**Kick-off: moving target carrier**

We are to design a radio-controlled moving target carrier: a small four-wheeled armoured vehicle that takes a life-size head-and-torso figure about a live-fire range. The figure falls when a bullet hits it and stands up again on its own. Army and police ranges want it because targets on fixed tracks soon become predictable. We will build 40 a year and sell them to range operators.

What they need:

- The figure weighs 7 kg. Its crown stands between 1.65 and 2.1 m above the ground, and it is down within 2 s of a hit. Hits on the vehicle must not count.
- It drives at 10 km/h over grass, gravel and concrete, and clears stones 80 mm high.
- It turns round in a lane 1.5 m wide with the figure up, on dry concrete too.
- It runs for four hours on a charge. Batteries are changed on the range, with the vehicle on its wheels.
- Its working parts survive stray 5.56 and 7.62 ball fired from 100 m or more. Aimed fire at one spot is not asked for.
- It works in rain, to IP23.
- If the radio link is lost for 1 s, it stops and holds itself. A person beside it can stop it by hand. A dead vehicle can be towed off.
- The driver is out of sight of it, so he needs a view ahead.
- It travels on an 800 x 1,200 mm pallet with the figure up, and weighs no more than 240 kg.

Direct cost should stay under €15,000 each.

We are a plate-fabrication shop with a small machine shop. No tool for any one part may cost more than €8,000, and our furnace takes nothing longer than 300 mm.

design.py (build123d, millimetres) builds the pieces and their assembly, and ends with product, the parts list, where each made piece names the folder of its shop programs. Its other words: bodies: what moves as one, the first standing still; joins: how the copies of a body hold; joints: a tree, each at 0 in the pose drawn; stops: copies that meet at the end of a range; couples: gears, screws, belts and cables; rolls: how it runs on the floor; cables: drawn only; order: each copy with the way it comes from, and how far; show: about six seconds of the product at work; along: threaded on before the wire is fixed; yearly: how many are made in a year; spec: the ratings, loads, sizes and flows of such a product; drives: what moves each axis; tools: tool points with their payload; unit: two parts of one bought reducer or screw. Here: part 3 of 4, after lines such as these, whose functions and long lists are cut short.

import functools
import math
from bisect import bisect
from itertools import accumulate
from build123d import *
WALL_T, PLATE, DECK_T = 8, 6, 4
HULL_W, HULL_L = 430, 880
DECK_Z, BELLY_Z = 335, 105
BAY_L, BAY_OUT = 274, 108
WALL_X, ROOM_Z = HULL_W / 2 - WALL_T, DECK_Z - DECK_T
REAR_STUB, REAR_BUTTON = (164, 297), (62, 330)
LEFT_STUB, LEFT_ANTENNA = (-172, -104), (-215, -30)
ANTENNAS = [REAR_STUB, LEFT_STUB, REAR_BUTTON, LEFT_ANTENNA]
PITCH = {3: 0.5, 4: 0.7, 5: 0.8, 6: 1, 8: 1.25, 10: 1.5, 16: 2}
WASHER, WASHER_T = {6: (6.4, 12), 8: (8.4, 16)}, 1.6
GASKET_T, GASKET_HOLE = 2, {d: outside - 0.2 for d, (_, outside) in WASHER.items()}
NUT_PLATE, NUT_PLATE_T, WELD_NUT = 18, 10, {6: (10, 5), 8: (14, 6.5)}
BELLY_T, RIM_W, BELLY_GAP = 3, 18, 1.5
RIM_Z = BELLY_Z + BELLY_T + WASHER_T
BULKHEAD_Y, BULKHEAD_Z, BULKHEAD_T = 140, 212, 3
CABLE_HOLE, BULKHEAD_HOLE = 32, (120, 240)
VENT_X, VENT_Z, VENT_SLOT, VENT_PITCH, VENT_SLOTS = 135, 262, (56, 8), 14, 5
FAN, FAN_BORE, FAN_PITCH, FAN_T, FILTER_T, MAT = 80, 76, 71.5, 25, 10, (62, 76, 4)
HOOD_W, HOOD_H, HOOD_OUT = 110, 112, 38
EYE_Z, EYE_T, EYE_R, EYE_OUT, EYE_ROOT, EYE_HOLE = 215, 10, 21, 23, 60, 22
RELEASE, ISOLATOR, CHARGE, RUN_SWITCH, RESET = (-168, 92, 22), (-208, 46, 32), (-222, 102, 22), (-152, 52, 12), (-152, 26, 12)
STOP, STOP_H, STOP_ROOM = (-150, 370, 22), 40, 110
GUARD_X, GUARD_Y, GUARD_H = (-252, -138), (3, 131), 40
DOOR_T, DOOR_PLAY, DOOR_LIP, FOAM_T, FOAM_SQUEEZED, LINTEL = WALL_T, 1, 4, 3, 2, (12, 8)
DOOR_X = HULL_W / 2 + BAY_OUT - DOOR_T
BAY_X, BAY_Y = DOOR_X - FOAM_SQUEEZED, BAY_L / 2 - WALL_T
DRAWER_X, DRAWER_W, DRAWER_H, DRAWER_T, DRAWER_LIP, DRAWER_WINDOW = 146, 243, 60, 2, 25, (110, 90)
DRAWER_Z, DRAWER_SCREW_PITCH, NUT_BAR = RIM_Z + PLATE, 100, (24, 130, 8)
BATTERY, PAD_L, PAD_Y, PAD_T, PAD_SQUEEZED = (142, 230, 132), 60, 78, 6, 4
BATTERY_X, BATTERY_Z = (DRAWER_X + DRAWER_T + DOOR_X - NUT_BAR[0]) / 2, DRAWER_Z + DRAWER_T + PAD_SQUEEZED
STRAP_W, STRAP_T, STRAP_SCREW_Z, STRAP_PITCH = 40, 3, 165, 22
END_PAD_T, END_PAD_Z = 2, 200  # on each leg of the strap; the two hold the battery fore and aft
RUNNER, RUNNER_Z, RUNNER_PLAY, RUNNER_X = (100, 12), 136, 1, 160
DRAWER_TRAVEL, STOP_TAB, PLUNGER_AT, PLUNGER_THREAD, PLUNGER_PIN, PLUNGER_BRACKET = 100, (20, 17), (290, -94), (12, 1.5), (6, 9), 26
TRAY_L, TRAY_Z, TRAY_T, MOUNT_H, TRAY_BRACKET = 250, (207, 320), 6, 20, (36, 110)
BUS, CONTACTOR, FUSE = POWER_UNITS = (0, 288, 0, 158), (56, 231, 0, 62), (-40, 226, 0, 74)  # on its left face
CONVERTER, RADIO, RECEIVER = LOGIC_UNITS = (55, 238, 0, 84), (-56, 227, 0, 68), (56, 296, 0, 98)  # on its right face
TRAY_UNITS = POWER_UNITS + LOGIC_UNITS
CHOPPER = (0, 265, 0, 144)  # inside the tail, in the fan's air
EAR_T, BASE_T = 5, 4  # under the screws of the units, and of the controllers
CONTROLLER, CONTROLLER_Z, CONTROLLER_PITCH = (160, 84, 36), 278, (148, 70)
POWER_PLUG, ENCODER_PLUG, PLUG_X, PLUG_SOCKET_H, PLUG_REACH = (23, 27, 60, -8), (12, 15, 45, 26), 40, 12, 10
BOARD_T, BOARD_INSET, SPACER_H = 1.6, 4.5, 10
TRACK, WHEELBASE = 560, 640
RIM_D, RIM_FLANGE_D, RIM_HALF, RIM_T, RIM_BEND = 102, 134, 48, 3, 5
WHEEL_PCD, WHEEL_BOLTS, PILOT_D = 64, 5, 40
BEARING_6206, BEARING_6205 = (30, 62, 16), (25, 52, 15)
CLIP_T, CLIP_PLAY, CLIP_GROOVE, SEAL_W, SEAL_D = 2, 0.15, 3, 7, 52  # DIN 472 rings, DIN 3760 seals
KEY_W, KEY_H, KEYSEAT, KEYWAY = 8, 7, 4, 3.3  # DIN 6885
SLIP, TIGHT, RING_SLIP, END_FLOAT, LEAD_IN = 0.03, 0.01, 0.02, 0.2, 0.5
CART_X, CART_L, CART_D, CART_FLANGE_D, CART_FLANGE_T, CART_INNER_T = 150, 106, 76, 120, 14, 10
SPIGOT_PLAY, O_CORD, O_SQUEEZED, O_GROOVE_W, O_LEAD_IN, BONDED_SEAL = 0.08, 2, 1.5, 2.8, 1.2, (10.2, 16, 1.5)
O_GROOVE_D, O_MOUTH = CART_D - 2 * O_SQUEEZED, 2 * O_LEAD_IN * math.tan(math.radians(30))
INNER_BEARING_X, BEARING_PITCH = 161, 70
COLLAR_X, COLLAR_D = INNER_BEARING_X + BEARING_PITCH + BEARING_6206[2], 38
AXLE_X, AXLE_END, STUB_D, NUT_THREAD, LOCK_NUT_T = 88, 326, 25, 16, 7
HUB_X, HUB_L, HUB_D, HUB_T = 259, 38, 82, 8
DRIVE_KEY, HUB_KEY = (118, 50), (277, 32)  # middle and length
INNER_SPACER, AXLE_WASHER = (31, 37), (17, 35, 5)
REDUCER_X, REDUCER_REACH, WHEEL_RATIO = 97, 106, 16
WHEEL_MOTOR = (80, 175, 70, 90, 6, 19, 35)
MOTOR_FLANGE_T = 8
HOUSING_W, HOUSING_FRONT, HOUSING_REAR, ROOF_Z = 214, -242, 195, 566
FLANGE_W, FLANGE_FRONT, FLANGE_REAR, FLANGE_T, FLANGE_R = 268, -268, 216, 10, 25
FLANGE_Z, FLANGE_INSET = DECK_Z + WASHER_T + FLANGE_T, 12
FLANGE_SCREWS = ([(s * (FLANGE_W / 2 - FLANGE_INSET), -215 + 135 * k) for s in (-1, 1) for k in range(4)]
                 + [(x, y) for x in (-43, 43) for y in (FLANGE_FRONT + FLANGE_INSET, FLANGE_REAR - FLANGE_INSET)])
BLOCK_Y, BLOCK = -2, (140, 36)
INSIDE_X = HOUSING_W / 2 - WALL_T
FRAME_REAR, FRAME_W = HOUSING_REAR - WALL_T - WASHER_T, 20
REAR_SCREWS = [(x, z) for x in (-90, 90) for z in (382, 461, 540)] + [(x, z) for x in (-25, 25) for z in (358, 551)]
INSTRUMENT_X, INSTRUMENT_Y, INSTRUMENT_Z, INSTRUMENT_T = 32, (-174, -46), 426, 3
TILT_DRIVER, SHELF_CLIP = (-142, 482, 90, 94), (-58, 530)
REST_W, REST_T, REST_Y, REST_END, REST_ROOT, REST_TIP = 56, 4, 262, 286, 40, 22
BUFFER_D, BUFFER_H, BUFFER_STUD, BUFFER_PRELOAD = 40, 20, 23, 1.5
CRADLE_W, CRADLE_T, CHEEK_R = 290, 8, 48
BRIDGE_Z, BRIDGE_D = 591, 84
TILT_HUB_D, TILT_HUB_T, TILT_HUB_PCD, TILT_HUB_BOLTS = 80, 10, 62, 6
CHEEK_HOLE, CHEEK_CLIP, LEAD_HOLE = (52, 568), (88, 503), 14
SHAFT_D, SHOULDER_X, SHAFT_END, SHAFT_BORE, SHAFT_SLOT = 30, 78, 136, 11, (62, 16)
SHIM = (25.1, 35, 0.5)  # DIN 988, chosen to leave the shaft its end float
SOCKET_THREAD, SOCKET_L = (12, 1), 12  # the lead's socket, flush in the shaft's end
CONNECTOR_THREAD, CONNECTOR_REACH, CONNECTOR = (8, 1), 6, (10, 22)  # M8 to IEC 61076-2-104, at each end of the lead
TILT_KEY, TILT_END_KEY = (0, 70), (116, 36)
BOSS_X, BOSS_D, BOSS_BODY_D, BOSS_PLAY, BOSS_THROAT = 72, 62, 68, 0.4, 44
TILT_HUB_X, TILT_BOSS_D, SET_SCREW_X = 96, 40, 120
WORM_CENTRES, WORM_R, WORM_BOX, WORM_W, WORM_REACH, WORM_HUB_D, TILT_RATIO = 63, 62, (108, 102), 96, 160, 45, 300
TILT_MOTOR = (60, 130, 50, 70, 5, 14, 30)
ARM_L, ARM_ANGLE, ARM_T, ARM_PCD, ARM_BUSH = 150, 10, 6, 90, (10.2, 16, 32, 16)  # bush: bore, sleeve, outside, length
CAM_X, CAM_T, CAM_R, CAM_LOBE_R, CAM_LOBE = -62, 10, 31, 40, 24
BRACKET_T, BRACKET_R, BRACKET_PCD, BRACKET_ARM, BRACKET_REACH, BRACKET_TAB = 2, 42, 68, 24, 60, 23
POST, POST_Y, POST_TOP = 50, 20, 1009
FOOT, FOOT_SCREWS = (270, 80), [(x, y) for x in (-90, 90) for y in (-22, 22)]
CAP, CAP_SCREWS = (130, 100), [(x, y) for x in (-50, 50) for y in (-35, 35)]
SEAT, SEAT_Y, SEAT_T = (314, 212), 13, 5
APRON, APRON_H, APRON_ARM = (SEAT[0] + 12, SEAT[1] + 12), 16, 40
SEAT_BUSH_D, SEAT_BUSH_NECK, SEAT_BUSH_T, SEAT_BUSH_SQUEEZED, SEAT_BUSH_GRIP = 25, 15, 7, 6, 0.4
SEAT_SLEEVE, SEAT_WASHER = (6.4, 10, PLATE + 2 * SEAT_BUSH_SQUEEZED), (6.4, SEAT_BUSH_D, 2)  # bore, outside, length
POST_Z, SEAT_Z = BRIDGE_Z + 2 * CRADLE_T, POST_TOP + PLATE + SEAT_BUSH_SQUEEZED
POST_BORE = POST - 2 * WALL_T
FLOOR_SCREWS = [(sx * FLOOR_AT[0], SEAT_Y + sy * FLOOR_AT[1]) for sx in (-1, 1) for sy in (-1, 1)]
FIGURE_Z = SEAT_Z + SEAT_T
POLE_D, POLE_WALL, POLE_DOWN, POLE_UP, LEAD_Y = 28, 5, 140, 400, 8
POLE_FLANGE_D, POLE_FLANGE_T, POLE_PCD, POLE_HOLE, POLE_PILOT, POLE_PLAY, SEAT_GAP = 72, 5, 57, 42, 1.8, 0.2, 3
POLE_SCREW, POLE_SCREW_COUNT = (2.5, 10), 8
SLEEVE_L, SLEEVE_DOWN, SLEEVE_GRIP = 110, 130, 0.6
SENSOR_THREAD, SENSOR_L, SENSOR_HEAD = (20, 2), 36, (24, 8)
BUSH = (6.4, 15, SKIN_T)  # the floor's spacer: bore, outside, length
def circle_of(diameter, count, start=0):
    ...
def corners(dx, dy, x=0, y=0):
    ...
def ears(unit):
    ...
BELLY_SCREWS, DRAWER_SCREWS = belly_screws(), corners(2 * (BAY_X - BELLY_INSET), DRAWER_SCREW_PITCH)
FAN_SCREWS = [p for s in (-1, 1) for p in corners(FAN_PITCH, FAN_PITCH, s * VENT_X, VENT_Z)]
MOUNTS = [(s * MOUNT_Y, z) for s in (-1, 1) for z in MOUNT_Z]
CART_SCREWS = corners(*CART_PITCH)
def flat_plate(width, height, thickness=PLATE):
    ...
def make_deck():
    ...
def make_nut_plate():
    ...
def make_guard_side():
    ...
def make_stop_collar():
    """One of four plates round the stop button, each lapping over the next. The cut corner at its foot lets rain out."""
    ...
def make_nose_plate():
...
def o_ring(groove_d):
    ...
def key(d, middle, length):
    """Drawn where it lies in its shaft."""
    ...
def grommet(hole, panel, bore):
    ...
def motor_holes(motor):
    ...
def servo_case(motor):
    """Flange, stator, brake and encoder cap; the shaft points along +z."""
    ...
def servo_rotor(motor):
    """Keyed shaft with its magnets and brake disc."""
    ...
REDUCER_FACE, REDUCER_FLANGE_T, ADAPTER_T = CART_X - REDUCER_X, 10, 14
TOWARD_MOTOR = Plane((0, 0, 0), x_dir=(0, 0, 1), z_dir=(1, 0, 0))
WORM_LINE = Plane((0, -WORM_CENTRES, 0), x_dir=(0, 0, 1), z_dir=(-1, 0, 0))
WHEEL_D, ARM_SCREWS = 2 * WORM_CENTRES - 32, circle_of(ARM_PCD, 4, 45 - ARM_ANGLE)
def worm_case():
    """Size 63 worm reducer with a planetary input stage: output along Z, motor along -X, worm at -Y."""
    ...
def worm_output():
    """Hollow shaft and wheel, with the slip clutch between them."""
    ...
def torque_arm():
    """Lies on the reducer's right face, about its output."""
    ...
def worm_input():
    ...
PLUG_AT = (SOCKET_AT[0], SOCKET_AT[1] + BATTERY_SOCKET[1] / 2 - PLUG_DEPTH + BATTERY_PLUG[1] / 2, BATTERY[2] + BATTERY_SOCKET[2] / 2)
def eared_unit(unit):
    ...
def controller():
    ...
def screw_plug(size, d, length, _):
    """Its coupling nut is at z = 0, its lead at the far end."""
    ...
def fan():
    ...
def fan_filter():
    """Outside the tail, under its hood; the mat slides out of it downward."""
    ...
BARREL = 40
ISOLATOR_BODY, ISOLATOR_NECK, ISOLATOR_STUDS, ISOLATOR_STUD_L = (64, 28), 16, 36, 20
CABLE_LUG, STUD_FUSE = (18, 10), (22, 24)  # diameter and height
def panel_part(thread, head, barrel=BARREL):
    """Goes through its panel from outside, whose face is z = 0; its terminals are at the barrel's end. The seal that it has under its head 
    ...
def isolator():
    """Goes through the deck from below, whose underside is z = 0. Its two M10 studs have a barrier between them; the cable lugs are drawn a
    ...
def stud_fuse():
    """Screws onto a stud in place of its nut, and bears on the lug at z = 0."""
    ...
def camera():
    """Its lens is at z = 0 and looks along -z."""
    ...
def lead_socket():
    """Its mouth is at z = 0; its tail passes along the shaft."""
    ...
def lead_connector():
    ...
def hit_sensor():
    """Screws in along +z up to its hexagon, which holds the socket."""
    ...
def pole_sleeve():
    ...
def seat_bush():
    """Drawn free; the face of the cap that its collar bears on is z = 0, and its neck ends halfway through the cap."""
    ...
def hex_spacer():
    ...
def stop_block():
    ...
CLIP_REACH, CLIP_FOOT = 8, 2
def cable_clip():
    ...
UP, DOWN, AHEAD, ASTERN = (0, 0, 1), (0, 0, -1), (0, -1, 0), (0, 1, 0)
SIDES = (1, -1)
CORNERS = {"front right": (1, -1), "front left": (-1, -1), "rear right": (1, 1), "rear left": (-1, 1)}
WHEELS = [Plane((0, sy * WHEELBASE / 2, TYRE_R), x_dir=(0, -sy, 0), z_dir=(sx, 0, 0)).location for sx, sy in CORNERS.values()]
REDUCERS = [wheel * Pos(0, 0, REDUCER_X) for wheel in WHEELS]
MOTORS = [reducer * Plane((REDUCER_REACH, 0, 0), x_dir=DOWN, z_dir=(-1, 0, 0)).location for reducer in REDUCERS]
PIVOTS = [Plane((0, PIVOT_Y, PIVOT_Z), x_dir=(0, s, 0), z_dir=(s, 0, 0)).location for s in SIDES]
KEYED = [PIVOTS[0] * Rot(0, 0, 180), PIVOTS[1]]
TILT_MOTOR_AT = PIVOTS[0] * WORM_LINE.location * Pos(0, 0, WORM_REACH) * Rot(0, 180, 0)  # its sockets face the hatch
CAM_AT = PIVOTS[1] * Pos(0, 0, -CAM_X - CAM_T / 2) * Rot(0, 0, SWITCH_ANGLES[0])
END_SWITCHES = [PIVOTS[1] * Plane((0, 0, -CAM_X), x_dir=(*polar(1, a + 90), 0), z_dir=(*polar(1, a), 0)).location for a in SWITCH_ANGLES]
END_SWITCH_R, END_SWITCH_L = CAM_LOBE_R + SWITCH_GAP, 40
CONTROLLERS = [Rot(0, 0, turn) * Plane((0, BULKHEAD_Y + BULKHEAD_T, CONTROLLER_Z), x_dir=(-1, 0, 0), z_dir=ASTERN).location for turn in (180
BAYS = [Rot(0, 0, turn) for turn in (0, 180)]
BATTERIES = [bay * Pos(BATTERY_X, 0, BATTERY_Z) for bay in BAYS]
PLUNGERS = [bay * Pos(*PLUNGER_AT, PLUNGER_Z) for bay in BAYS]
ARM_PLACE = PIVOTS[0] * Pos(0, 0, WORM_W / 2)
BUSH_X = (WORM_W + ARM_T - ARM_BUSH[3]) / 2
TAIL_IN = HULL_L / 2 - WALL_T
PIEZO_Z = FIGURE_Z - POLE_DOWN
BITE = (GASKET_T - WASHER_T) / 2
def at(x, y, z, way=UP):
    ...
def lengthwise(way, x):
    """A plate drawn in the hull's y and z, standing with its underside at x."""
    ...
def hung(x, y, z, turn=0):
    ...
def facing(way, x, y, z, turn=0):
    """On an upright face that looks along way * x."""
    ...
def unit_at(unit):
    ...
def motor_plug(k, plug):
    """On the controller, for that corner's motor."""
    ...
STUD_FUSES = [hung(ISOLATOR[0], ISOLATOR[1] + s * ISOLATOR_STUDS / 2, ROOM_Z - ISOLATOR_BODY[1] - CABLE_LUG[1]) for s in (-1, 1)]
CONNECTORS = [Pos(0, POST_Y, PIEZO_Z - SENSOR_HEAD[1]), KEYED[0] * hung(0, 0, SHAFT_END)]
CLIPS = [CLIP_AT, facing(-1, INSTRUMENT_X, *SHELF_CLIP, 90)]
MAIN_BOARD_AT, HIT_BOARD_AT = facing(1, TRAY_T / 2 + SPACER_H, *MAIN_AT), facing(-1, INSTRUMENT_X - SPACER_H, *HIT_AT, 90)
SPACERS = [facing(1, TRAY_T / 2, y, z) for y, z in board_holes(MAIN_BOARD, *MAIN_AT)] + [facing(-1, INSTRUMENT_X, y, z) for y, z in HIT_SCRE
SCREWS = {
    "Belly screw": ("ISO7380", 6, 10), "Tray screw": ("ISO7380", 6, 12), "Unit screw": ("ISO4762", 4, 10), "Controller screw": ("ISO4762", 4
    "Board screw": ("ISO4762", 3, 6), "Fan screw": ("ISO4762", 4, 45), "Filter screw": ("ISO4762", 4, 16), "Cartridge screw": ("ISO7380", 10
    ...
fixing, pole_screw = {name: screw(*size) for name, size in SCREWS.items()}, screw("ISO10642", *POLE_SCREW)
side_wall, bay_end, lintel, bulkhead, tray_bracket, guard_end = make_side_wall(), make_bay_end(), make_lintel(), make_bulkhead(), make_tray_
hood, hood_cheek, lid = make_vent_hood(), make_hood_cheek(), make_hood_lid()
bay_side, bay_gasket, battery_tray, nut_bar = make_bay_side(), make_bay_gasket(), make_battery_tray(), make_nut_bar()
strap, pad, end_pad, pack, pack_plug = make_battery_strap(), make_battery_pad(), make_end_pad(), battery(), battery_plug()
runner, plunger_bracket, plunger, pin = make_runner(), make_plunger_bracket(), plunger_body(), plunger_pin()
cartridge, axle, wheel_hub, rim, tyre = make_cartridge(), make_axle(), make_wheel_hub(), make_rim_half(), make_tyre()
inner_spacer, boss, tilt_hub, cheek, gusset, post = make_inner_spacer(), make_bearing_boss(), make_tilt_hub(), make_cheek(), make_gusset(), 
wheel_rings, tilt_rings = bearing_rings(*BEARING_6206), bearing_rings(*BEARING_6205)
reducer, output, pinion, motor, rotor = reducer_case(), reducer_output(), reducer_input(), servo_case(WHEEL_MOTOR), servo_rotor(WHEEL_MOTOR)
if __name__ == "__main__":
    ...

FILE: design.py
    wheel_clip, wheel_seal, seal_ring, lock_nut, washer, axle_nut = circlip(BEARING_6206[1]), lip_seal(COLLAR_D), o_ring(O_GROOVE_D), km_nut(), sleeve(*AXLE_WASHER), nyloc(NUT_THREAD)
    drive_key, hub_key, end_key = key(STUB_D, *DRIVE_KEY), key(STUB_D, *HUB_KEY), key(STUB_D, *TILT_END_KEY)
    tilt_clip, tilt_seal, shim = circlip(BEARING_6205[1]), lip_seal(TILT_BOSS_D), sleeve(*SHIM)
    nut_plate, backing, bonded_seal, clip, mat, connector = make_nut_plate(), make_backing_plate(), sleeve(*BONDED_SEAL), cable_clip(), flat_plate(*MAT), lead_connector()
    plain_washer = {d: sleeve(*size, WASHER_T) for d, size in WASHER.items()}
    mount = turned([(0, 8), (6, 8), (6, 0), (20, 0), (20, MOUNT_H), (6, MOUNT_H), (6, MOUNT_H + PLATE), (0, MOUNT_H + PLATE)])
    drive_unit, air_filter, spacer, end_switch = controller(), fan_filter(), hex_spacer(), turned([(0, 0), (8, 0), (8, END_SWITCH_L), (0, END_SWITCH_L)])
    bulkhead_grommet, lead_grommet = grommet(CABLE_HOLE, BULKHEAD_T, 22), grommet(LEAD_HOLE, CRADLE_T, 4)
    small_nut, large_nut, through_nut, bush = weld_nut(6), weld_nut(8), nyloc(4), sleeve(*BUSH)
    stop_collar, long_apron, short_apron = make_stop_collar(), make_long_apron_plate(), make_short_apron_plate()
    rubber_bush, seat_sleeve, seat_washer, seat_nut = seat_bush(), sleeve(*SEAT_SLEEVE), sleeve(*SEAT_WASHER), nyloc(6)
    power_plug, encoder_plug = screw_plug(*POWER_PLUG), screw_plug(*ENCODER_PLUG)
    stub = panel_part(12, [(15, 0), (15, 2), (8, 4), (6, 14), (3, 18)], BARREL / 2)
    panel_nut = {d: nut(d, *size) for d, size in PANEL_NUT.items()}
    mid_z, out_x, lid_z, guard_z = (ROOM_Z + BELLY_Z) / 2, HOUSING_W / 2, BELLY_Z + BELLY_T, DECK_Z + GUARD_H / 2
    cover_screws = [(1, y, z) for y, z in COVER_SCREWS] + [(-1, y, z) for y, z in HATCH_SCREWS]

    assembly = Compound(children=[
        Pos(0, 0, ROOM_Z) * make_deck(),  # Deck-1
        *[hung(x, y, ROOM_Z) * nut_plate for x, y in FLANGE_SCREWS],  # Nut plate
        Pos(0, sum(GUARD_Y) / 2, guard_z) * lengthwise(1, GUARD_X[0]) * make_guard_side(),  # Guard side-1
        *[at((sum(GUARD_X) + WALL_T) / 2, y, guard_z, AHEAD) * guard_end for y in (GUARD_Y[0] + WALL_T, GUARD_Y[1])],  # Guard end
        *[Pos(*STOP[:2], DECK_Z) * Rot(0, 0, turn) * at(0, -STOP_ROOM / 2, 0, AHEAD) * stop_collar for turn in range(0, 360, 90)],  # Stop collar
        Rot(0, 0, 180) * make_nose_plate(),  # Nose plate-1
        Pos() * make_tail_plate(),  # Tail plate-1
        facing(1, -EYE_T / 2, HULL_L / 2, EYE_Z) * make_tow_eye(),  # Tow eye-1
        *[lengthwise(sy, sx * (WALL_X + WALL_T / 2) - sy * WALL_T / 2) * side_wall for sx, sy in CORNERS.values()],  # Side wall
        *[at(sx * (WALL_X + BAY_X) / 2, sy * (BAY_L - WALL_T) / 2 + WALL_T / 2, mid_z, AHEAD) * bay_end for sx, sy in CORNERS.values()],  # Bay end
        *[bay * hung(BAY_X - LINTEL[0] / 2, 0, ROOM_Z) * lintel for bay in BAYS],  # Lintel
        *[bay * at(WALL_X + RUNNER[0] / 2, s * (BAY_Y - PLATE / 2) + PLATE / 2, RUNNER_Z + RUNNER[1] + RUNNER_PLAY, AHEAD) * runner for bay in BAYS for s in SIDES],  # Runner
        *[place * plunger_bracket for place in PLUNGERS],  # Plunger bracket
        *[at(0, y, 0, AHEAD) * bulkhead for y in (-BULKHEAD_Y, BULKHEAD_Y + BULKHEAD_T)],  # Bulkhead
        *[lengthwise(s, -MOUNT_H - (TRAY_T + PLATE + s * PLATE) / 2) * tray_bracket for s in (-1, 1)],  # Tray bracket
        Pos(0, 0, RIM_Z) * make_belly_rim(),  # Belly rim-1
        *[at(s * VENT_X, HULL_L / 2 + HOOD_OUT, VENT_Z, AHEAD) * hood for s in SIDES],  # Vent hood
        *[facing(-t, s * VENT_X + t * HOOD_W / 2, (HULL_L + HOOD_OUT - WALL_T) / 2, VENT_Z) * hood_cheek for s in SIDES for t in SIDES],  # Hood cheek
        *[Pos(s * VENT_X, (HULL_L + HOOD_OUT) / 2, VENT_Z + HOOD_H / 2) * lid for s in SIDES],  # Hood lid
        Pos(0, 0, lid_z - BITE) * make_belly_gasket(),  # Belly gasket-1
        *[Pos(x, y, lid_z) * plain_washer[6] for x, y in BELLY_SCREWS + DRAWER_SCREWS],  # Belly washer
        Pos(0, 0, BELLY_Z) * make_belly_plate(),  # Belly plate-1
        *[at(x, y, BELLY_Z, DOWN) * fixing["Belly screw"] for x, y in BELLY_SCREWS],  # Belly screw

        *[bay * lengthwise(1, DOOR_X) * bay_side for bay in BAYS],  # Bay side
        *[bay * lengthwise(1, DOOR_X - FOAM_T) * bay_gasket for bay in BAYS],  # Bay gasket
        *[bay * battery_tray for bay in BAYS],  # Battery tray
        *[bay * Pos(0, 0, DRAWER_Z + DRAWER_T) * nut_bar for bay in BAYS],  # Nut bar
        *[bay * at(RUNNER_X + RUNNER[0] / 2, s * (DRAWER_W + PLATE) / 2 + PLATE / 2, RUNNER_Z, AHEAD) * runner for bay in BAYS for s in SIDES],  # Runner
        *[place * Pos(0, s * PAD_Y, z) * pad for place in BATTERIES for z in (-PAD_SQUEEZED, BATTERY[2] + PAD_SQUEEZED - PAD_T) for s in SIDES],  # Battery pad
        *[place * pack for place in BATTERIES],  # Battery
        *[place * Pos(*PLUG_AT) * pack_plug for place in BATTERIES],  # Battery plug
        *[bay * strap for bay in BAYS],  # Battery strap
        *[bay * at(BATTERY_X, s * (STRAP_Y - STRAP_T), END_PAD_Z, (0, -s, 0)) * end_pad for bay in BAYS for s in SIDES],  # End pad
        *[bay * at(x, s * DRAWER_W / 2, z, (0, s, 0)) * fixing["Strap screw"] for bay in BAYS for s in SIDES for x, z in STRAP_SCREWS],  # Strap screw
        *[at(x, y, BELLY_Z, DOWN) * fixing["Drawer screw"] for x, y in DRAWER_SCREWS],  # Drawer screw
        *[place * plunger for place in PLUNGERS],  # Plunger
        *[place * pin for place in PLUNGERS],  # Plunger pin

        *[facing(-1, -TRAY_T / 2, y, z) * mount for y, z in MOUNTS],  # Tray mount
        lengthwise(1, -TRAY_T / 2) * make_tray(),  # Tray-1
        *[facing(1, TRAY_T / 2, y, z) * fixing["Tray screw"] for y, z in MOUNTS],  # Tray screw
        unit_at(CONVERTER) * eared_unit(CONVERTER),  # Converter-1
        unit_at(RADIO) * eared_unit(RADIO),  # Radio-1
        unit_at(RECEIVER) * eared_unit(RECEIVER),  # Safety receiver-1
        unit_at(CONTACTOR) * eared_unit(CONTACTOR),  # Contactor-1
        unit_at(FUSE) * eared_unit(FUSE),  # Main fuse-1
        unit_at(BUS) * eared_unit(BUS),  # Bus block-1
        unit_at(CHOPPER) * eared_unit(CHOPPER),  # Brake chopper-1
        unit_at(TILT_DRIVER) * eared_unit(TILT_DRIVER),  # Tilt driver-1
        *[unit_at(unit) * Pos(x, y, EAR_T) * fixing["Unit screw"] for unit in (*TRAY_UNITS, TILT_DRIVER) for x, y in circle_of(unit[3], 2)],  # Unit screw
        *[at(x, HULL_L / 2, z, ASTERN) * fixing["Through screw"] for x, z in ears(CHOPPER)],  # Through screw
        *[at(x, TAIL_IN - EAR_T, z, AHEAD) * through_nut for x, z in ears(CHOPPER)],  # Through nut
        *[place * spacer for place in SPACERS],  # Board spacer
        MAIN_BOARD_AT * make_main_board(),  # Main board-1
        HIT_BOARD_AT * make_hit_board(),  # Hit board-1
        *[place * Pos(0, 0, SPACER_H + BOARD_T) * fixing["Board screw"] for place in SPACERS],  # Board screw
        *[place * drive_unit for place in CONTROLLERS],  # Motor controller
        *[place * Pos(x, y, BASE_T) * fixing["Controller screw"] for place in CONTROLLERS for x, y in corners(*CONTROLLER_PITCH)],  # Controller screw
        *[motor_plug(k, POWER_PLUG) * power_plug for k in range(4)],  # Motor plug
        *[motor_plug(k, ENCODER_PLUG) * encoder_plug for k in range(4)],  # Encoder plug
        *[at(s * BULKHEAD_HOLE[0], BULKHEAD_Y + BULKHEAD_T, BULKHEAD_HOLE[1], AHEAD) * bulkhead_grommet for s in SIDES],  # Bulkhead grommet
        *[at(-s * VENT_X, HULL_L / 2, VENT_Z, ASTERN) * air_filter for s in SIDES],  # Air filter
        *[at(-s * VENT_X, HULL_L / 2, VENT_Z - (FAN - MAT[1]) / 2, ASTERN) * mat for s in SIDES],  # Filter mat
        at(-VENT_X, TAIL_IN, VENT_Z, AHEAD) * fan(),  # Fan-1
        *[at(x, TAIL_IN - FAN_T, z, AHEAD) * fixing["Fan screw"] for x, z in FAN_SCREWS[:4]],  # Fan screw
        *[at(x, TAIL_IN, z, AHEAD) * fixing["Filter screw"] for x, z in FAN_SCREWS[4:]],  # Filter screw
        Pos(*STOP[:2], DECK_Z) * panel_part(STOP[2], [(30, 0), (30, 14), (20, 14), (20, 26), (40, 26), (40, 34), (28, STOP_H)]),  # Stop button-1
        Pos(*RELEASE[:2], DECK_Z) * panel_part(RELEASE[2], [(30, 0), (30, 4), (24, 12), (18, 12), (18, 14)]),  # Release switch-1
        Pos(*ISOLATOR[:2], ROOM_Z) * isolator(),  # Isolator-1
        STUD_FUSES[0] * stud_fuse(),  # Charge fuse-1
        STUD_FUSES[1] * stud_fuse(),  # Logic fuse-1
        Pos(*CHARGE[:2], DECK_Z) * panel_part(CHARGE[2], [(30, 0), (30, 3), (26, 3), (26, 18)]),  # Charge socket-1
        Pos(*RUN_SWITCH[:2], DECK_Z) * panel_part(RUN_SWITCH[2], [(18, 0), (18, 4), (10, 8), (6, 22)], BARREL / 2),  # Run switch-1
        Pos(*RESET[:2], DECK_Z) * panel_part(RESET[2], [(18, 0), (18, 2), (12, 2), (12, 5)], BARREL / 2),  # Reset button-1
        *[Pos(x, y, DECK_Z) * stub for x, y in (REAR_STUB, LEFT_STUB)],  # Safety antenna
        Pos(*LEFT_ANTENNA, DECK_Z) * stub,  # Antenna-1
        Pos(*REAR_BUTTON, DECK_Z) * panel_part(12, [(18, 0), (18, 2), (12, 3), (10, 6)], BARREL / 2),  # Button antenna-1
        *[hung(x, y, ROOM_Z) * panel_nut[d] for x, y, d in (STOP, RELEASE, CHARGE)],  # Panel nut M22
        Pos(*ISOLATOR[:2], DECK_Z) * panel_nut[32],  # Panel nut M32-1
        *[hung(x, y, ROOM_Z) * panel_nut[12] for x, y, *_ in (RUN_SWITCH, RESET, *ANTENNAS)],  # Panel nut M12

        *[wheel * Pos(0, 0, CART_X) * cartridge for wheel in WHEELS],  # Cartridge
        *[wheel * Pos(0, 0, CART_X + O_RING_Z) * seal_ring for wheel in WHEELS],  # Cartridge O-ring
        *[wheel * Pos(x, y, HULL_W / 2) * bonded_seal for wheel in WHEELS for x, y in CART_SCREWS],  # Bonded seal
        *[wheel * Pos(x, y, HULL_W / 2 + BONDED_SEAL[2]) * fixing["Cartridge screw"] for wheel in WHEELS for x, y in CART_SCREWS],  # Cartridge screw
        *[wheel * Pos(0, 0, INNER_BEARING_X + z) * wheel_rings[0] for wheel in WHEELS for z in (BEARING_PITCH, 0)],  # Wheel bearing inner
        *[wheel * Pos(0, 0, INNER_BEARING_X + z) * wheel_rings[1] for wheel in WHEELS for z in (BEARING_PITCH, 0)],  # Wheel bearing outer
        *[wheel * Pos(0, 0, INNER_BEARING_X + BEARING_6206[2]) * inner_spacer for wheel in WHEELS],  # Inner spacer
        *[wheel * Pos(0, 0, CART_X + CART_CLIP) * wheel_clip for wheel in WHEELS],  # Wheel circlip
        *[wheel * Pos(0, 0, CART_X + CART_L - SEAL_W) * wheel_seal for wheel in WHEELS],  # Wheel seal
        *[wheel * axle for wheel in WHEELS],  # Axle
        *[wheel * Pos(0, 0, INNER_BEARING_X - LOCK_NUT_T) * lock_nut for wheel in WHEELS],  # Bearing lock nut
        *[wheel * drive_key for wheel in WHEELS],  # Drive key
        *[wheel * hub_key for wheel in WHEELS],  # Hub key
        *[wheel * Pos(0, 0, HUB_X) * wheel_hub for wheel in WHEELS],  # Wheel hub
        *[wheel * Pos(0, 0, HUB_X + HUB_L) * washer for wheel in WHEELS],  # Axle washer
        *[wheel * Pos(0, 0, HUB_X + HUB_L + AXLE_WASHER[2]) * axle_nut for wheel in WHEELS],  # Axle nut
        *[wheel * Pos(0, 0, TRACK / 2) * Rot(flip, 0, 0) * rim for wheel in WHEELS for flip in (180, 0)],  # Rim half
        *[wheel * Pos(0, 0, TRACK / 2) * tyre for wheel in WHEELS],  # Tyre

        *[wheel * Pos(x, y, TRACK / 2 + RIM_T) * fixing["Wheel bolt"] for wheel in WHEELS for x, y in WHEEL_HOLES],  # Wheel bolt
        *[place * reducer for place in REDUCERS],  # Wheel reducer
        *[place * output for place in REDUCERS],  # Reducer output
        *[place * TOWARD_MOTOR.location * pinion for place in REDUCERS],  # Reducer input
        *[wheel * Pos(x, y, CART_X + CART_INNER_T) * fixing["Reducer screw"] for wheel in WHEELS for x, y in CART_SCREWS],  # Reducer screw
        *[place * motor for place in MOTORS],  # Wheel motor
        *[place * rotor for place in MOTORS],  # Wheel rotor
        *[place * hung(x, y, -MOTOR_FLANGE_T) * fixing["Motor screw"] for place in MOTORS for x, y in motor_holes(WHEEL_MOTOR)],  # Motor screw

        Pos(0, 0, DECK_Z - BITE) * make_housing_gasket(),  # Housing gasket-1
        *[Pos(x, y, DECK_Z) * plain_washer[8] for x, y in FLANGE_SCREWS],  # Flange washer
        Pos(0, 0, FLANGE_Z - FLANGE_T) * make_housing_flange(),  # Housing flange-1
        *[Pos(x, y, FLANGE_Z) * fixing["Flange screw"] for x, y in FLANGE_SCREWS],  # Flange screw
        lengthwise(1, INSIDE_X) * make_right_housing_side(),  # Right housing side-1
        lengthwise(-1, -INSIDE_X) * make_left_housing_side(),  # Left housing side-1
        *[facing(-s, s * INSIDE_X, y, z) * small_nut for s, y, z in cover_screws],  # Weld nut M6
        at(0, HOUSING_FRONT, (FLANGE_Z + FRONT_TOP) / 2, ASTERN) * make_housing_front(),  # Housing front-1
        SLOPE.location * make_housing_slope(),  # Housing slope-1
        Pos(0, 0, ROOF_UNDER) * make_roof(),  # Roof-1
        *[hung(x, y, ROOF_UNDER) * small_nut for x, y in BLOCK_SCREWS],  # Weld nut M6
        at(0, FRAME_REAR, 0, AHEAD) * make_rear_frame(),  # Rear frame-1
        at(0, FRAME_REAR + GASKET_T - BITE, 0, AHEAD) * make_rear_gasket(),  # Rear gasket-1
        *[at(x, FRAME_REAR, z, ASTERN) * plain_washer[6] for x, z in REAR_SCREWS],  # Rear washer
        at(0, HOUSING_REAR, 0, AHEAD) * make_rear_cover(),  # Rear cover-1
        *[at(x, HOUSING_REAR, z, ASTERN) * fixing["Rear cover screw"] for x, z in REAR_SCREWS],  # Rear cover screw
        Pos() * make_rest_bracket(),  # Rest bracket-1
        Pos(0, REST_Y, REST_Z) * turned([(0, -BUFFER_STUD), (8, -BUFFER_STUD), (8, 0), (BUFFER_D, 0), (BUFFER_D, BUFFER_H), (0, BUFFER_H)]),  # Rest buffer-1
        hung(0, REST_Y, REST_Z - REST_T) * nyloc(8),  # Buffer nut-1
        Pos(0, BLOCK_Y, ROOF_Z) * stop_block(),  # Stop block-1
        *[Pos(x, y, ROOF_Z + 6) * fixing["Block screw"] for x, y in BLOCK_SCREWS],  # Block screw
        lengthwise(1, out_x - BITE) * make_side_gasket(),  # Side gasket-1
        lengthwise(-1, BITE - out_x) * make_hatch_gasket(),  # Hatch gasket-1
        *[facing(s, s * out_x, y, z) * plain_washer[6] for s, y, z in cover_screws],  # Side washer
        lengthwise(1, out_x + WASHER_T) * make_right_side_cover(),  # Right side cover-1
        lengthwise(-1, -out_x - WASHER_T) * make_left_side_cover(),  # Left side cover-1
        *[facing(s, s * (out_x + WASHER_T + WALL_T), y, z) * fixing["Side cover screw"] for s, y, z in cover_screws],  # Side cover screw
        lengthwise(1, INSTRUMENT_X) * make_instrument_shelf(),  # Instrument shelf-1
        facing(1, BUSH_X + ARM_BUSH[3], *ARM_AT) * make_arm_lug(),  # Arm lug-1
        Pos() * make_camera_mount(),  # Camera mount-1
        LENS.location * camera(),  # Camera-1

        PIVOTS[0] * worm_case(),  # Tilt reducer-1
        KEYED[0] * worm_output(),  # Worm wheel-1
        PIVOTS[0] * WORM_LINE.location * worm_input(),  # Worm-1
        ARM_PLACE * torque_arm(),  # Torque arm-1
        facing(1, BUSH_X + 1, *ARM_AT) * sleeve(*ARM_BUSH[1:3], ARM_BUSH[3] - 2),  # Arm bush-1
        facing(1, BUSH_X, *ARM_AT) * sleeve(*ARM_BUSH[:2], ARM_BUSH[3]),  # Bush sleeve-1
        *[ARM_PLACE * Pos(x, y, ARM_T) * fixing["Gearbox screw"] for x, y in ARM_SCREWS],  # Gearbox screw
        facing(-1, BUSH_X, *ARM_AT) * fixing["Arm bolt"],  # Arm bolt-1
        TILT_MOTOR_AT * servo_case(TILT_MOTOR),  # Tilt motor-1
        TILT_MOTOR_AT * servo_rotor(TILT_MOTOR),  # Tilt rotor-1
        *[TILT_MOTOR_AT * hung(x, y, -MOTOR_FLANGE_T) * fixing["Tilt motor screw"] for x, y in motor_holes(TILT_MOTOR)],  # Tilt motor screw
        PIVOTS[1] * Pos(0, 0, WORM_W / 2) * make_switch_bracket(),  # Switch bracket-1
        *[PIVOTS[1] * Pos(x, y, WORM_W / 2 + BRACKET_T) * fixing["Bracket screw"] for x, y in BRACKET_SCREWS],  # Bracket screw
        CAM_AT * make_switch_cam(),  # Switch cam-1
        CAM_AT * at(-(SHAFT_D - SLIP) / 2 - SCREWS["Cam set screw"][2], 0, CAM_T / 2, (-1, 0, 0)) * fixing["Cam set screw"],  # Cam set screw-1
        *[place * Pos(0, 0, END_SWITCH_R) * end_switch for place in END_SWITCHES],  # End switch
        *[place * Pos(0, 0, r) * panel_nut[8] for r in (BRACKET_REACH, BRACKET_REACH - BRACKET_T - PANEL_NUT[8][1]) for place in END_SWITCHES],  # Switch nut
        *[pivot * Pos(0, 0, BOSS_X) * boss for pivot in PIVOTS],  # Bearing boss
        KEYED[0] * make_tilt_shaft(),  # Tilt shaft-1
        KEYED[0] * key(SHAFT_D, *TILT_KEY),  # Tilt key-1
        CONNECTORS[1] * lead_socket(),  # Lead socket-1
        *[pivot * Pos(0, 0, SHAFT_SHOULDER) * shim for pivot in PIVOTS],  # Shaft shim
        *[pivot * Pos(0, 0, SHOULDER_X) * tilt_rings[0] for pivot in PIVOTS],  # Tilt bearing inner
        *[pivot * Pos(0, 0, SHOULDER_X) * tilt_rings[1] for pivot in PIVOTS],  # Tilt bearing outer
        *[pivot * Pos(0, 0, BOSS_X + BOSS_CLIP) * tilt_clip for pivot in PIVOTS],  # Tilt circlip
        *[pivot * Pos(0, 0, out_x - SEAL_W) * tilt_seal for pivot in PIVOTS],  # Tilt seal
        *[place * end_key for place in KEYED],  # Tilt hub key
        *[place * Pos(0, 0, TILT_HUB_X) * tilt_hub for place in KEYED],  # Tilt hub
        *[place * at(-STUB / 2 - 8, 0, SET_SCREW_X, (-1, 0, 0)) * fixing["Hub set screw"] for place in KEYED],  # Hub set screw
        KEYED[0] * Pos(0, 0, CRADLE_W / 2) * make_lead_cap(),  # Lead cap-1
        KEYED[1] * Pos(0, 0, CRADLE_W / 2) * make_blind_cap(),  # Blind cap-1
        *[place * Pos(x, y, CRADLE_W / 2 + PLATE) * fixing["Hub screw"] for place in KEYED for x, y in TILT_HUB_SCREWS],  # Hub screw
        KEYED[0] * Pos(0, 0, CRADLE_W / 2) * Rot(0, 0, 90) * make_lead_plug(),  # Lead plug-1

        *[PIVOTS[0] * Pos(0, 0, x) * cheek for x in (CRADLE_W / 2 - CRADLE_T, -CRADLE_W / 2)],  # Cheek
        Pos(0, POST_Y, BRIDGE_Z) * make_bridge(),  # Bridge-1
        *[hung(x, POST_Y + y, BRIDGE_Z) * large_nut for x, y in FOOT_SCREWS],  # Weld nut M8
        *[place * lead_grommet for place in (at(CRADLE_W / 2 - CRADLE_T, *CHEEK_HOLE, (1, 0, 0)), Pos(0, POST_Y + LEAD_Y, BRIDGE_Z))],  # Cradle grommet
        *[place * clip for place in CLIPS],  # Cable clip
        CLIPS[0] * Pos(0, 0, CLIP_FOOT) * fixing["Through screw"],  # Through screw
        CLIPS[0] * hung(0, 0, -CRADLE_T) * through_nut,  # Through nut
        CLIPS[1] * Pos(0, 0, CLIP_FOOT) * fixing["Clip screw"],  # Clip screw-1
        Pos(0, POST_Y, POST_Z - CRADLE_T) * make_post_foot(),  # Post foot-1
        *[Pos(x, POST_Y + y, POST_Z) * fixing["Foot screw"] for x, y in FOOT_SCREWS],  # Foot screw
        *[Pos(0, POST_Y, POST_Z) * Rot(0, 0, turn) * at(0, -POST_BORE / 2, 0, AHEAD) * post for turn in range(0, 360, 90)],  # Post
        *[Pos(0, POST_Y, POST_Z) * Rot(0, 0, turn) * at(POST / 2, PLATE / 2, 0, AHEAD) * gusset for turn in (0, 180)],  # Gusset
        Pos(0, POST_Y, POST_TOP) * make_post_cap(),  # Post cap-1
        *[Pos(0, POST_Y + SEAT_Y, POST_TOP + PLATE) * Rot(0, 0, turn) * at(WALL_T / 2, -APRON[1] / 2, APRON_H / 2, AHEAD) * long_apron for turn in (0, 180)],  # Long apron plate
        *[Pos(0, POST_Y + SEAT_Y, POST_TOP + PLATE) * Rot(0, 0, turn) * at(WALL_T / 2, -APRON[0] / 2, APRON_H / 2, AHEAD) * short_apron for turn in (90, 270)],  # Short apron plate
        *[Pos(x, POST_Y + y, POST_TOP + PLATE) * rubber_bush for x, y in CAP_SCREWS],  # Seat bush
        *[hung(x, POST_Y + y, POST_TOP) * rubber_bush for x, y in CAP_SCREWS],  # Seat bush
        *[hung(x, POST_Y + y, SEAT_Z) * seat_sleeve for x, y in CAP_SCREWS],  # Seat sleeve
        *[hung(x, POST_Y + y, SEAT_Z - SEAT_SLEEVE[2]) * seat_washer for x, y in CAP_SCREWS],  # Seat washer
        *[hung(x, POST_Y + y, SEAT_Z - SEAT_SLEEVE[2] - SEAT_WASHER[2]) * seat_nut for x, y in CAP_SCREWS],  # Seat nut
        Pos(0, POST_Y, SEAT_Z) * make_seat_plate(),  # Seat plate-1
        *[Pos(x, POST_Y + y, SEAT_Z + SEAT_T) * fixing["Seat screw"] for x, y in CAP_SCREWS],  # Seat screw
        *[Pos(x, POST_Y + y, FIGURE_Z) * bush for x, y in FLOOR_SCREWS],  # Spacer
        *[Pos(0, POST_Y, FIGURE_Z) * place * backing for place in BACKING_PLACES],  # Backing plate
        *[hung(x, POST_Y + y, SEAT_Z) * fixing["Floor screw"] for x, y in FLOOR_SCREWS],  # Floor screw
        Pos(0, POST_Y, FIGURE_Z) * make_mannequin(),  # Mannequin-1
        Pos(0, POST_Y, FIGURE_Z) * make_foam_core(),  # Foam core-1
        Pos(0, POST_Y, PIEZO_Z) * make_pole(),  # Pole-1
        Pos(0, POST_Y, FIGURE_Z) * make_pole_flange(),  # Pole flange-1
        *[hung(x, POST_Y + y, FIGURE_Z - POLE_FLANGE_T) * pole_screw for x, y in POLE_SCREWS],  # Pole screw
        Pos(0, POST_Y, FIGURE_Z - SLEEVE_DOWN) * pole_sleeve(),  # Pole sleeve-1
        Pos(0, POST_Y, PIEZO_Z) * hit_sensor(),  # Hit sensor-1
        *[place * connector for place in CONNECTORS],  # Lead connector
    ])


# ---------------------------------------------------------------- product

def of(name, first, last=None):
    return [f"{name}-{k}" for k in range(first, (last or first) + 1)]


def share(name, index, count=1):
    """The copies of a piece that belong to one wheel or side."""
    return of(name, index * count + 1, (index + 1) * count)


def spot(place, *point):
    return (place * Pos(*point)).position


def way_of(place, *way):
    return spot(place, *way) - place.position


def put(copies, *moves):
    """One step: the copies come in backward along the moves."""
    return {"put": [copies] if isinstance(copies, str) else copies, "path": [[round(v, 1) for v in Vector(move)] for move in moves]}


def group(name, *steps):
    return {"group": name, "steps": list(steps)}


def first(*copies):
    return {"put": list(copies)}


def sprung(copies):
    return {"put": copies, "in_place": "opened"}


def tapped(d, points, z0, z1):
    return [{"male": False, "d": d, "pitch": PITCH[d], "from": [x, y, z0], "to": [x, y, z1]} for x, y in points]


def turned_threads(threads, place):
    return [{**t, "from": list(spot(place, *t["from"])), "to": list(spot(place, *t["to"]))} for t in threads]


def thread(male, d, pitch, z0, z1):
    return [{"male": male, "d": d, "pitch": pitch, "from": [0, 0, z0], "to": [0, 0, z1]}]


def bought(name, finish, grams, material=None, **more):
    return {"bought": name, "finish": finish, "grams": grams, **({"material": material} if material else {}), **more}


ARMOUR = "wear steel 450 HB"
MILD, STRUCTURAL, EPDM = "mild steel S235", "structural steel S355", "rubber EPDM"
GREY, ZINC, BLACK, RUBBER = "#74777a paint", "zinc steel", "#1c1c1e paint", "black rubber"
MADE = {
    (ARMOUR, GREY): ["Deck", "Nose plate", "Tail plate", "Side wall", "Bay end", "Bay side", "Vent hood", "Hood cheek", "Hood lid", "Guard side", "Guard end",
                     "Right housing side", "Left housing side", "Housing front", "Housing slope", "Roof", "Rear cover", "Right side cover", "Left side cover", "Post",
                     "Cheek", "Bridge", "Post foot", "Gusset", "Post cap", "Lead cap", "Blind cap",
                     "Stop collar", "Long apron plate", "Short apron plate"],
    (MILD, GREY): ["Bulkhead", "Tray bracket", "Belly rim", "Lintel", "Battery tray", "Nut bar", "Nut plate", "Housing flange", "Rear frame", "Instrument shelf", "Runner", "Plunger bracket"],
    (STRUCTURAL, GREY): ["Bearing boss", "Rest bracket", "Arm lug", "Tow eye"],
    (MILD, ZINC): ["Battery strap", "Switch cam", "Switch bracket"],
    (EPDM, RUBBER): ["Belly gasket", "Housing gasket", "Rear gasket", "Side gasket", "Hatch gasket", "Lead plug"],
    ("foam", RUBBER): ["Battery pad", "Bay gasket", "End pad"],
    ("PA12", "black plastic"): ["Camera mount"],
    ("aluminium 6061-T6", "aluminium"): ["Tray", "Cartridge", "Backing plate", "Inner spacer"],
    ("aluminium 5052-H32", "aluminium"): ["Seat plate"],
    ("aluminium 5052-H32", GREY): ["Belly plate"],
    ("alloy steel 42CrMo4", "blackened steel"): ["Axle", "Tilt shaft"],
    ("steel C45", "blackened steel"): ["Wheel hub"],
    ("steel C45", GREY): ["Tilt hub"],
    ("aluminium 5052-H32", BLACK): ["Rim half"],
    ("PVC", "#232325 plastic"): ["Mannequin"],
    ("HDPE", "black plastic"): ["Pole", "Pole flange"],
    ("FR4", "green plastic"): ["Main board", "Hit board"]}
PIECES = {name: {"folder": name.lower().replace(" ", "_"), "material": material, "finish": finish} for (material, finish), names in MADE.items() for name in names}
PIECES |= {name: {"bought": f"{standard} M{d}x{length}"} for name, (standard, d, length) in SCREWS.items()}
# The wheel bolts are tightened to 25 N m; their flanges keep them from sinking into the aluminium rim
PIECES["Wheel bolt"] = bought(f"hexagon flange bolt {PIECES['Wheel bolt']['bought']}, class 8.8", "blackened steel", 15, "bolt steel 23MnB4",
                              threads=thread(True, 8, PITCH[8], 0, -SCREWS["Wheel bolt"][2]))
PIECES["Pole"]["threads"] = thread(False, *SENSOR_THREAD, 0, POLE_TAP_L)
PIECES["Plunger bracket"]["threads"] = thread(False, *PLUNGER_THREAD, 0, PLATE)

WHEEL_SERVO = "brushless servo motor 48 V 1100 W, 3.5 N m at 3000 rpm, with encoder, spring brake and moulded-in leads"
TILT_SERVO = "brushless servo motor 48 V 250 W, 0.8 N m at 3000 rpm, with encoder, spring brake and moulded-in leads"
WHEEL_REDUCER = f"right-angle bevel planetary reducer size 80, 120 N m, {WHEEL_RATIO}:1, keyed input, hollow output 25"
TILT_REDUCER = f"worm gearbox size 63, 230 N m, with planetary input stage, {TILT_RATIO}:1, slip clutch set to 220 N m, keyed input, hollow output 30"
TORQUE_ARM = f"torque arm for a size 63 gearbox, {ARM_L} centres, with rubber bush"
WHEEL_BEARING = "ball bearing 6206-2RS C3 30x62x16"
PLUNGER = "spring index plunger M12x1.5 with knob, pin 6, stroke 9"
FILTER = "filter frame 80 mm with threaded inserts and a slide-in mat"
PIECES |= {
    "Tyre": bought("solid industrial tyre 330x110 for a 4 inch split rim", "#1a1a1b rubber", 6800, "rubber NR"),
    "Foam core": bought("two-part polyurethane resin for flexible foam, 70 kg/m3, poured in place", "#d9cfa8 plastic", 2300, "foam"),
    "Wheel motor": bought(WHEEL_SERVO, "black paint", 3000, "aluminium 6061-T6"), "Wheel rotor": bought(WHEEL_SERVO, "steel", 1000, "steel C45"),
    "Tilt motor": bought(TILT_SERVO, "black paint", 1200, "aluminium 6061-T6"), "Tilt rotor": bought(TILT_SERVO, "steel", 350, "steel C45"),
    "Wheel reducer": bought(WHEEL_REDUCER, "aluminium", 1900, "aluminium A380", threads=[
        *turned_threads(tapped(6, motor_holes(WHEEL_MOTOR), REDUCER_REACH, REDUCER_REACH - ADAPTER_T), TOWARD_MOTOR.location),
        *tapped(6, CART_SCREWS, REDUCER_FACE, REDUCER_FACE - REDUCER_FLANGE_T)]),
    "Reducer output": bought(WHEEL_REDUCER, "steel", 700, "case-hardening steel 16MnCr5"), "Reducer input": bought(WHEEL_REDUCER, "steel", 400, "case-hardening steel 16MnCr5"),
    "Tilt reducer": bought(TILT_REDUCER, "#2f5fa8 paint", 3700, "aluminium A380", threads=[
        *turned_threads(tapped(5, motor_holes(TILT_MOTOR), WORM_REACH, WORM_REACH - ADAPTER_T), WORM_LINE.location),
        *tapped(8, ARM_SCREWS, WORM_W / 2, WORM_W / 2 - 16), *tapped(5, BRACKET_SCREWS, -WORM_W / 2, 11 - WORM_W / 2)]),
    "Worm wheel": bought(TILT_REDUCER, "bronze", 2000, "phosphor bronze"), "Worm": bought(TILT_REDUCER, "steel", 900, "case-hardening steel 16MnCr5"),
    "Torque arm": bought(TORQUE_ARM, ZINC, 560, MILD), "Arm bush": bought(TORQUE_ARM, RUBBER, 10, "rubber NR"), "Bush sleeve": bought(TORQUE_ARM, ZINC, 15, MILD),
    "Wheel bearing inner": bought(WHEEL_BEARING, "steel", 60, "bearing steel 100Cr6"), "Wheel bearing outer": bought(WHEEL_BEARING, "steel", 140, "bearing steel 100Cr6"),
    "Tilt bearing inner": {"bought": "BEARING 6205"}, "Tilt bearing outer": {"bought": "BEARING 6205"},
    "Wheel circlip": bought("circlip DIN 472 62x2", "blackened steel", 12, "spring steel", flexible=True),
    "Tilt circlip": bought("circlip DIN 472 52x2", "blackened steel", 9, "spring steel", flexible=True),
    "Wheel seal": bought(f"shaft seal DIN 3760 {COLLAR_D}x52x7", RUBBER, 11, "rubber NBR"), "Tilt seal": bought("shaft seal DIN 3760 40x52x7", RUBBER, 10, "rubber NBR"),
    "Cartridge O-ring": {"bought": "ORING 73x2"},
    "Bonded seal": bought("bonded seal M10, 16x1.5, steel with an NBR lip", ZINC, 1, "steel DC01"),  # drawn without its lip
    **{name: {"bought": "ISO7089 M6"} for name in ("Belly washer", "Rear washer", "Side washer")}, "Flange washer": {"bought": "ISO7089 M8"},
    "Shaft shim": bought("shim ring DIN 988 25x35x0.5", "steel", 2, "steel DC01"),
    **{f"Weld nut M{d}": bought(f"square weld nut DIN 928 M{d}", GREY, d - 3, MILD, threads=thread(False, d, PITCH[d], 0, height)) for d, (_, height) in WELD_NUT.items()},
    "Spacer": bought(f"spacer sleeve for M6, {BUSH[1]}x{BUSH[2]}", "aluminium", 2, "aluminium 6061-T6"), "Through nut": {"bought": "ISO10511 M4"},
    "Seat bush": bought(f"collared anti-vibration bush, 70 Shore A, collar {SEAT_BUSH_D}x{SEAT_BUSH_T}, neck {SEAT_BUSH_NECK}, bore {SEAT_SLEEVE[1]}", RUBBER, 4, EPDM),
    "Seat sleeve": bought(f"spacer sleeve for M6, {SEAT_SLEEVE[1]}x{SEAT_SLEEVE[2]}", "aluminium", 2, "aluminium 6061-T6"),
    "Seat washer": bought(f"large hardened washer for M6, {SEAT_WASHER[1]}x{SEAT_WASHER[2]}", ZINC, 7, "steel C45"), "Seat nut": {"bought": "ISO7040 M6"},
    "Plunger": bought(PLUNGER, "stainless steel", 16, "stainless steel 304", threads=thread(True, *PLUNGER_THREAD, 0, PLATE)),
    "Plunger pin": bought(PLUNGER, "stainless steel", 14, "stainless steel 304"),
    "Bearing lock nut": bought("self-locking bearing nut KM6, M30x1.5", "steel", 43, "steel C45", threads=thread(False, 30, 1.5, 0, LOCK_NUT_T)),
    **{name: bought(f"parallel key DIN 6885 A {KEY_W}x{KEY_H}x{length}", "steel", round(0.42 * length), "steel C45")
       for name, (_, length) in {"Drive key": DRIVE_KEY, "Hub key": HUB_KEY, "Tilt key": TILT_KEY, "Tilt hub key": TILT_END_KEY}.items()},
    "Axle washer": bought("hardened washer 17x35x5", "blackened steel", 29, "steel C45"), "Axle nut": {"bought": "ISO7040 M16", "finish": "blackened steel"},
    "Buffer nut": {"bought": "ISO7040 M8"}, "Switch nut": {"bought": "ISO4035 M8x1"},
    "Battery": bought("LiFePO4 battery 25.6 V 30 Ah, 100 A and 200 A for 10 s, for use in series, with protection board and thermistor", "#27408b plastic", 6800, "ABS V0"),
    "Battery plug": bought("keyed two-pole battery plug 120 A for 25 mm2, held by its contact springs", "grey plastic", 70, "PC V0"),
    "Motor plug": bought("keyed six-pole motor plug M23x1, 30 A, IP67", "chrome", 110, "zinc", threads=thread(False, POWER_PLUG[0], 1, 0, PLUG_REACH)),
    "Encoder plug": bought("keyed eight-pole plug M12x1, IP67", "black plastic", 15, "PA6", threads=thread(False, ENCODER_PLUG[0], 1, 0, PLUG_REACH)),
    **{name: bought(f"fuse holder for an M10 stud, 80 V, with {fuses}", "black plastic", 40, "PA6-GF30 V0", threads=thread(False, 10, PITCH[10], 0, ISOLATOR_STUD_L - CABLE_LUG[1] + 2))
       for name, fuses in (("Charge fuse", "fuses of 20 A and 3 A"), ("Logic fuse", "a fuse of 3 A"))},

    "Tray mount": bought("rubber mount 20x20, M6 female and M6x6 male", RUBBER, 18, "rubber NR", threads=thread(False, 6, 1, 0, 8) + thread(True, 6, 1, MOUNT_H, MOUNT_H + PLATE)),
    "Converter": bought("DC converter 36-72 V to 12 V 60 W, with input fuse", "aluminium", 220, "aluminium A380"),
    "Radio": bought("radio modem 2.4 GHz with video link and two antenna ports, 12 V 6 W", "black paint", 90, "aluminium 6061-T6"),
    "Safety receiver": bought("two-channel radio stop receiver 868 MHz PL d, 12 V 3 W, with two antenna ports, restart from its transmitter, and inputs for stop button, reset and contactor feedback", "yellow plastic", 200, "PC-ABS V0"),
    "Contactor": bought("sealed contactor 80 V 150 A with mirror contact and a precharge relay on its coil, coil 12 V 4 W", "black plastic", 300, "PBT-GF30 V0"),
    "Main fuse": bought("bolt-down fuse 125 A 80 V in its holder", "black plastic", 70, "PA6-GF30 V0"),
    "Bus block": bought("two-pole distribution block 150 A 80 V with barriers and branch fuses of 60, 60, 60 and 15 A", "grey plastic", 380, "PA6-GF30 V0"),
    "Brake chopper": bought("brake chopper for a 48 V bus, on at 60 V, with resistor 0.75 ohm 300 W and thermal cut-out", "aluminium", 1100, "aluminium 6061-T6"),
    "Motor controller": bought("two-channel brushless controller 80 V 2 x 60 A, CAN with terminator, safe torque off, safe brake outputs and a brake release input", "black paint", 650, "aluminium 6061-T6", threads=[
        one for size, *_, up in (POWER_PLUG, ENCODER_PLUG) for s in SIDES
        for one in turned_threads(thread(True, size, 1, 0, PLUG_SOCKET_H), Pos(s * PLUG_X, up, CONTROLLER[2]))]),
    "Tilt driver": bought("brushless servo driver 80 V 15 A, CAN, with safe torque off and safe brake output", "black paint", 160, "aluminium 6061-T6"),
    "Board spacer": bought("hexagon spacer M3x10, male and female", "brass", 2, "brass C360", threads=thread(True, 3, 0.5, 0, -5) + thread(False, 3, 0.5, SPACER_H, SPACER_H - 7)),
    "Bulkhead grommet": bought("rubber grommet 32x22 for a 3 mm panel", RUBBER, 4, EPDM),
    "Cradle grommet": bought("slit rubber grommet 14x4 for an 8 mm panel", RUBBER, 1, EPDM),
    "Cable clip": bought("P-clip for a 3 mm cable", "white plastic", 1, "PA6"),
    "Fan": bought("fan 80x25, 12 V 2 W", "black plastic", 80, "PBT-GF30"),
    "Air filter": bought(FILTER, "black plastic", 35, "ABS", threads=tapped(4, corners(FAN_PITCH, FAN_PITCH), 0, FILTER_T)), "Filter mat": bought(FILTER, "grey plastic", 1, "foam"),
    "Stop button": bought("emergency stop button 22 mm, latching, three contacts that spring open if its head is lost, IP67", "red plastic", 50, "PA6", threads=thread(True, 22, 1.5, 0, -BARREL)),
    "Release switch": bought("key switch 22 mm, 80 V 3 A, one make and two positively opened break contacts, IP67", "black plastic", 60, "PA6", threads=thread(True, 22, 1.5, 0, -BARREL)),
    "Isolator": bought("battery isolator switch 80 V 150 A with M10 studs, IP67", "red plastic", 220, "PA6-GF30", threads=thread(True, 32, 1.5, 0, ISOLATOR_NECK) + [
        one for s in SIDES for one in turned_threads(thread(True, 10, PITCH[10], -CABLE_LUG[1], -ISOLATOR_STUD_L), Pos(0, s * ISOLATOR_STUDS / 2, -ISOLATOR_BODY[1]))]),
    "Charge socket": bought("two-pole charge socket 20 A with fuse and cap, IP67", "black plastic", 35, "PA6", threads=thread(True, 22, 1.5, 0, -BARREL)),
    **{name: bought(f"{kind}, sealed panel mount", "black plastic", grams, "ABS", threads=thread(True, 12, 1, 0, -BARREL / 2)) for name, kind, grams in (
        ("Safety antenna", "helical stub antenna 868 MHz", 15), ("Antenna", "stub antenna 2.4 GHz", 15), ("Button antenna", "button antenna 2.4 GHz", 12))},
    "Run switch": bought("sealed toggle switch 12 mm, 12 V 2 A", "black plastic", 20, "PA6", threads=thread(True, 12, 1, 0, -BARREL / 2)),
    "Reset button": bought("sealed push button 12 mm, 12 V 2 A", "stainless steel", 12, "stainless steel 304", threads=thread(True, 12, 1, 0, -BARREL / 2)),
    **{f"Panel nut M{d}": bought(f"panel nut M{d}x{pitch}", "chrome", d // 2, "brass C360", threads=thread(False, d, pitch, 0, PANEL_NUT[d][1])) for d, pitch in ((12, 1), (22, 1.5), (32, 1.5))},
    "Camera": bought("bullet camera with a 120 degree lens, 12 V 1.5 W, IP67", "black paint", 20, "aluminium 6061-T6"),
    "End switch": bought("inductive proximity sensor M8x1, 12 V, range 2 mm", "chrome", 15, "stainless steel 304", threads=thread(True, 8, 1, 0, END_SWITCH_L)),
    "Hit sensor": bought("screw-in piezo shock sensor M20x2 with an M8 socket", "aluminium", 50, "aluminium 6061-T6",
                         threads=thread(True, *SENSOR_THREAD, 0, SENSOR_L) + thread(False, *CONNECTOR_THREAD, -SENSOR_HEAD[1], 0)),
    "Lead socket": bought("flush M8 socket, thread M12x1, with a tail and a JST PH plug", "chrome", 10, "brass C360",
                          threads=thread(True, *SOCKET_THREAD, 0, SOCKET_L) + thread(False, *CONNECTOR_THREAD, 0, CONNECTOR_REACH + 2)),
    "Lead connector": bought("moulded M8 plug of a screened sensor lead, IP67", "black plastic", 5, "PA6", threads=thread(True, *CONNECTOR_THREAD, 0, CONNECTOR_REACH)),
    "Pole sleeve": bought(f"rubber sleeve {POLE_D}x3.5, {SLEEVE_L} long", RUBBER, 50, EPDM),
    "Pole screw": bought("countersunk thread-forming screw for plastics 2.5x10", ZINC, 0.5, "bolt steel 23MnB4", threads=thread(True, POLE_SCREW[0], -1.1, 0, -POLE_SCREW[1])),
    "Stop block": bought("rubber stop block 160x44x25 on a steel base", RUBBER, 260, "rubber NR"),
    "Rest buffer": bought(f"rubber buffer {BUFFER_D}x{BUFFER_H} with stud M8x{BUFFER_STUD}", RUBBER, 55, "rubber NR", threads=thread(True, 8, PITCH[8], 0, -BUFFER_STUD))}


def wheel_body(k):
    return [copy for name, count in (("Axle", 1), ("Wheel bearing inner", 2), ("Inner spacer", 1), ("Bearing lock nut", 1), ("Drive key", 1), ("Hub key", 1), ("Reducer output", 1),
                                     ("Wheel hub", 1), ("Axle washer", 1), ("Axle nut", 1), ("Rim half", 2), ("Tyre", 1), ("Wheel bolt", WHEEL_BOLTS)) for copy in share(name, k, count)]


SIDE_NUTS = (of("Weld nut M6", 1, len(COVER_SCREWS)), of("Weld nut M6", len(COVER_SCREWS) + 1, len(COVER_SCREWS + HATCH_SCREWS)))
ROOF_NUTS, BRIDGE_NUTS = of("Weld nut M6", 13, 14), of("Weld nut M8", 1, 4)
CRADLE = BRIDGE_NUTS + ["Through screw-3", "Through nut-3"] + [copy for name, count in (
    ("Tilt shaft", 1), ("Tilt key", 1), ("Worm wheel", 1), ("Switch cam", 1), ("Cam set screw", 1), ("Shaft shim", 2), ("Tilt bearing inner", 2), ("Tilt hub key", 2), ("Tilt hub", 2),
    ("Hub set screw", 2), ("Hub screw", 2 * TILT_HUB_BOLTS), ("Lead socket", 1), ("Lead connector", 2), ("Lead plug", 1), ("Lead cap", 1), ("Blind cap", 1), ("Cheek", 2), ("Bridge", 1),
    ("Cradle grommet", 2), ("Cable clip", 1), ("Post foot", 1), ("Foot screw", 4), ("Post", 4), ("Gusset", 2), ("Post cap", 1), ("Seat plate", 1), ("Seat screw", 4), ("Mannequin", 1),
    ("Seat bush", 8), ("Seat sleeve", 4), ("Seat washer", 4), ("Seat nut", 4), ("Long apron plate", 2), ("Short apron plate", 2),
    ("Foam core", 1), ("Spacer", 4), ("Backing plate", 4), ("Floor screw", 4), ("Pole", 1), ("Pole flange", 1), ("Pole screw", POLE_SCREW_COUNT), ("Pole sleeve", 1), ("Hit sensor", 1))
    for copy in of(name, 1, count)]
BAY_ENDS = ("Bay end-3", "Bay end-1", "Bay end-2", "Bay end-4")  # behind each runner
NUT_PLATES, GUARD_ENDS, POST_STRIPS = of("Nut plate", 1, len(FLANGE_SCREWS)), of("Guard end", 1, 2), of("Post", 1, 4)
STOP_COLLARS, APRON_PLATES = of("Stop collar", 1, 4), of("Long apron plate", 1, 2) + of("Short apron plate", 1, 2)
HOUSING_SIDES = ("Right housing side-1", "Left housing side-1")
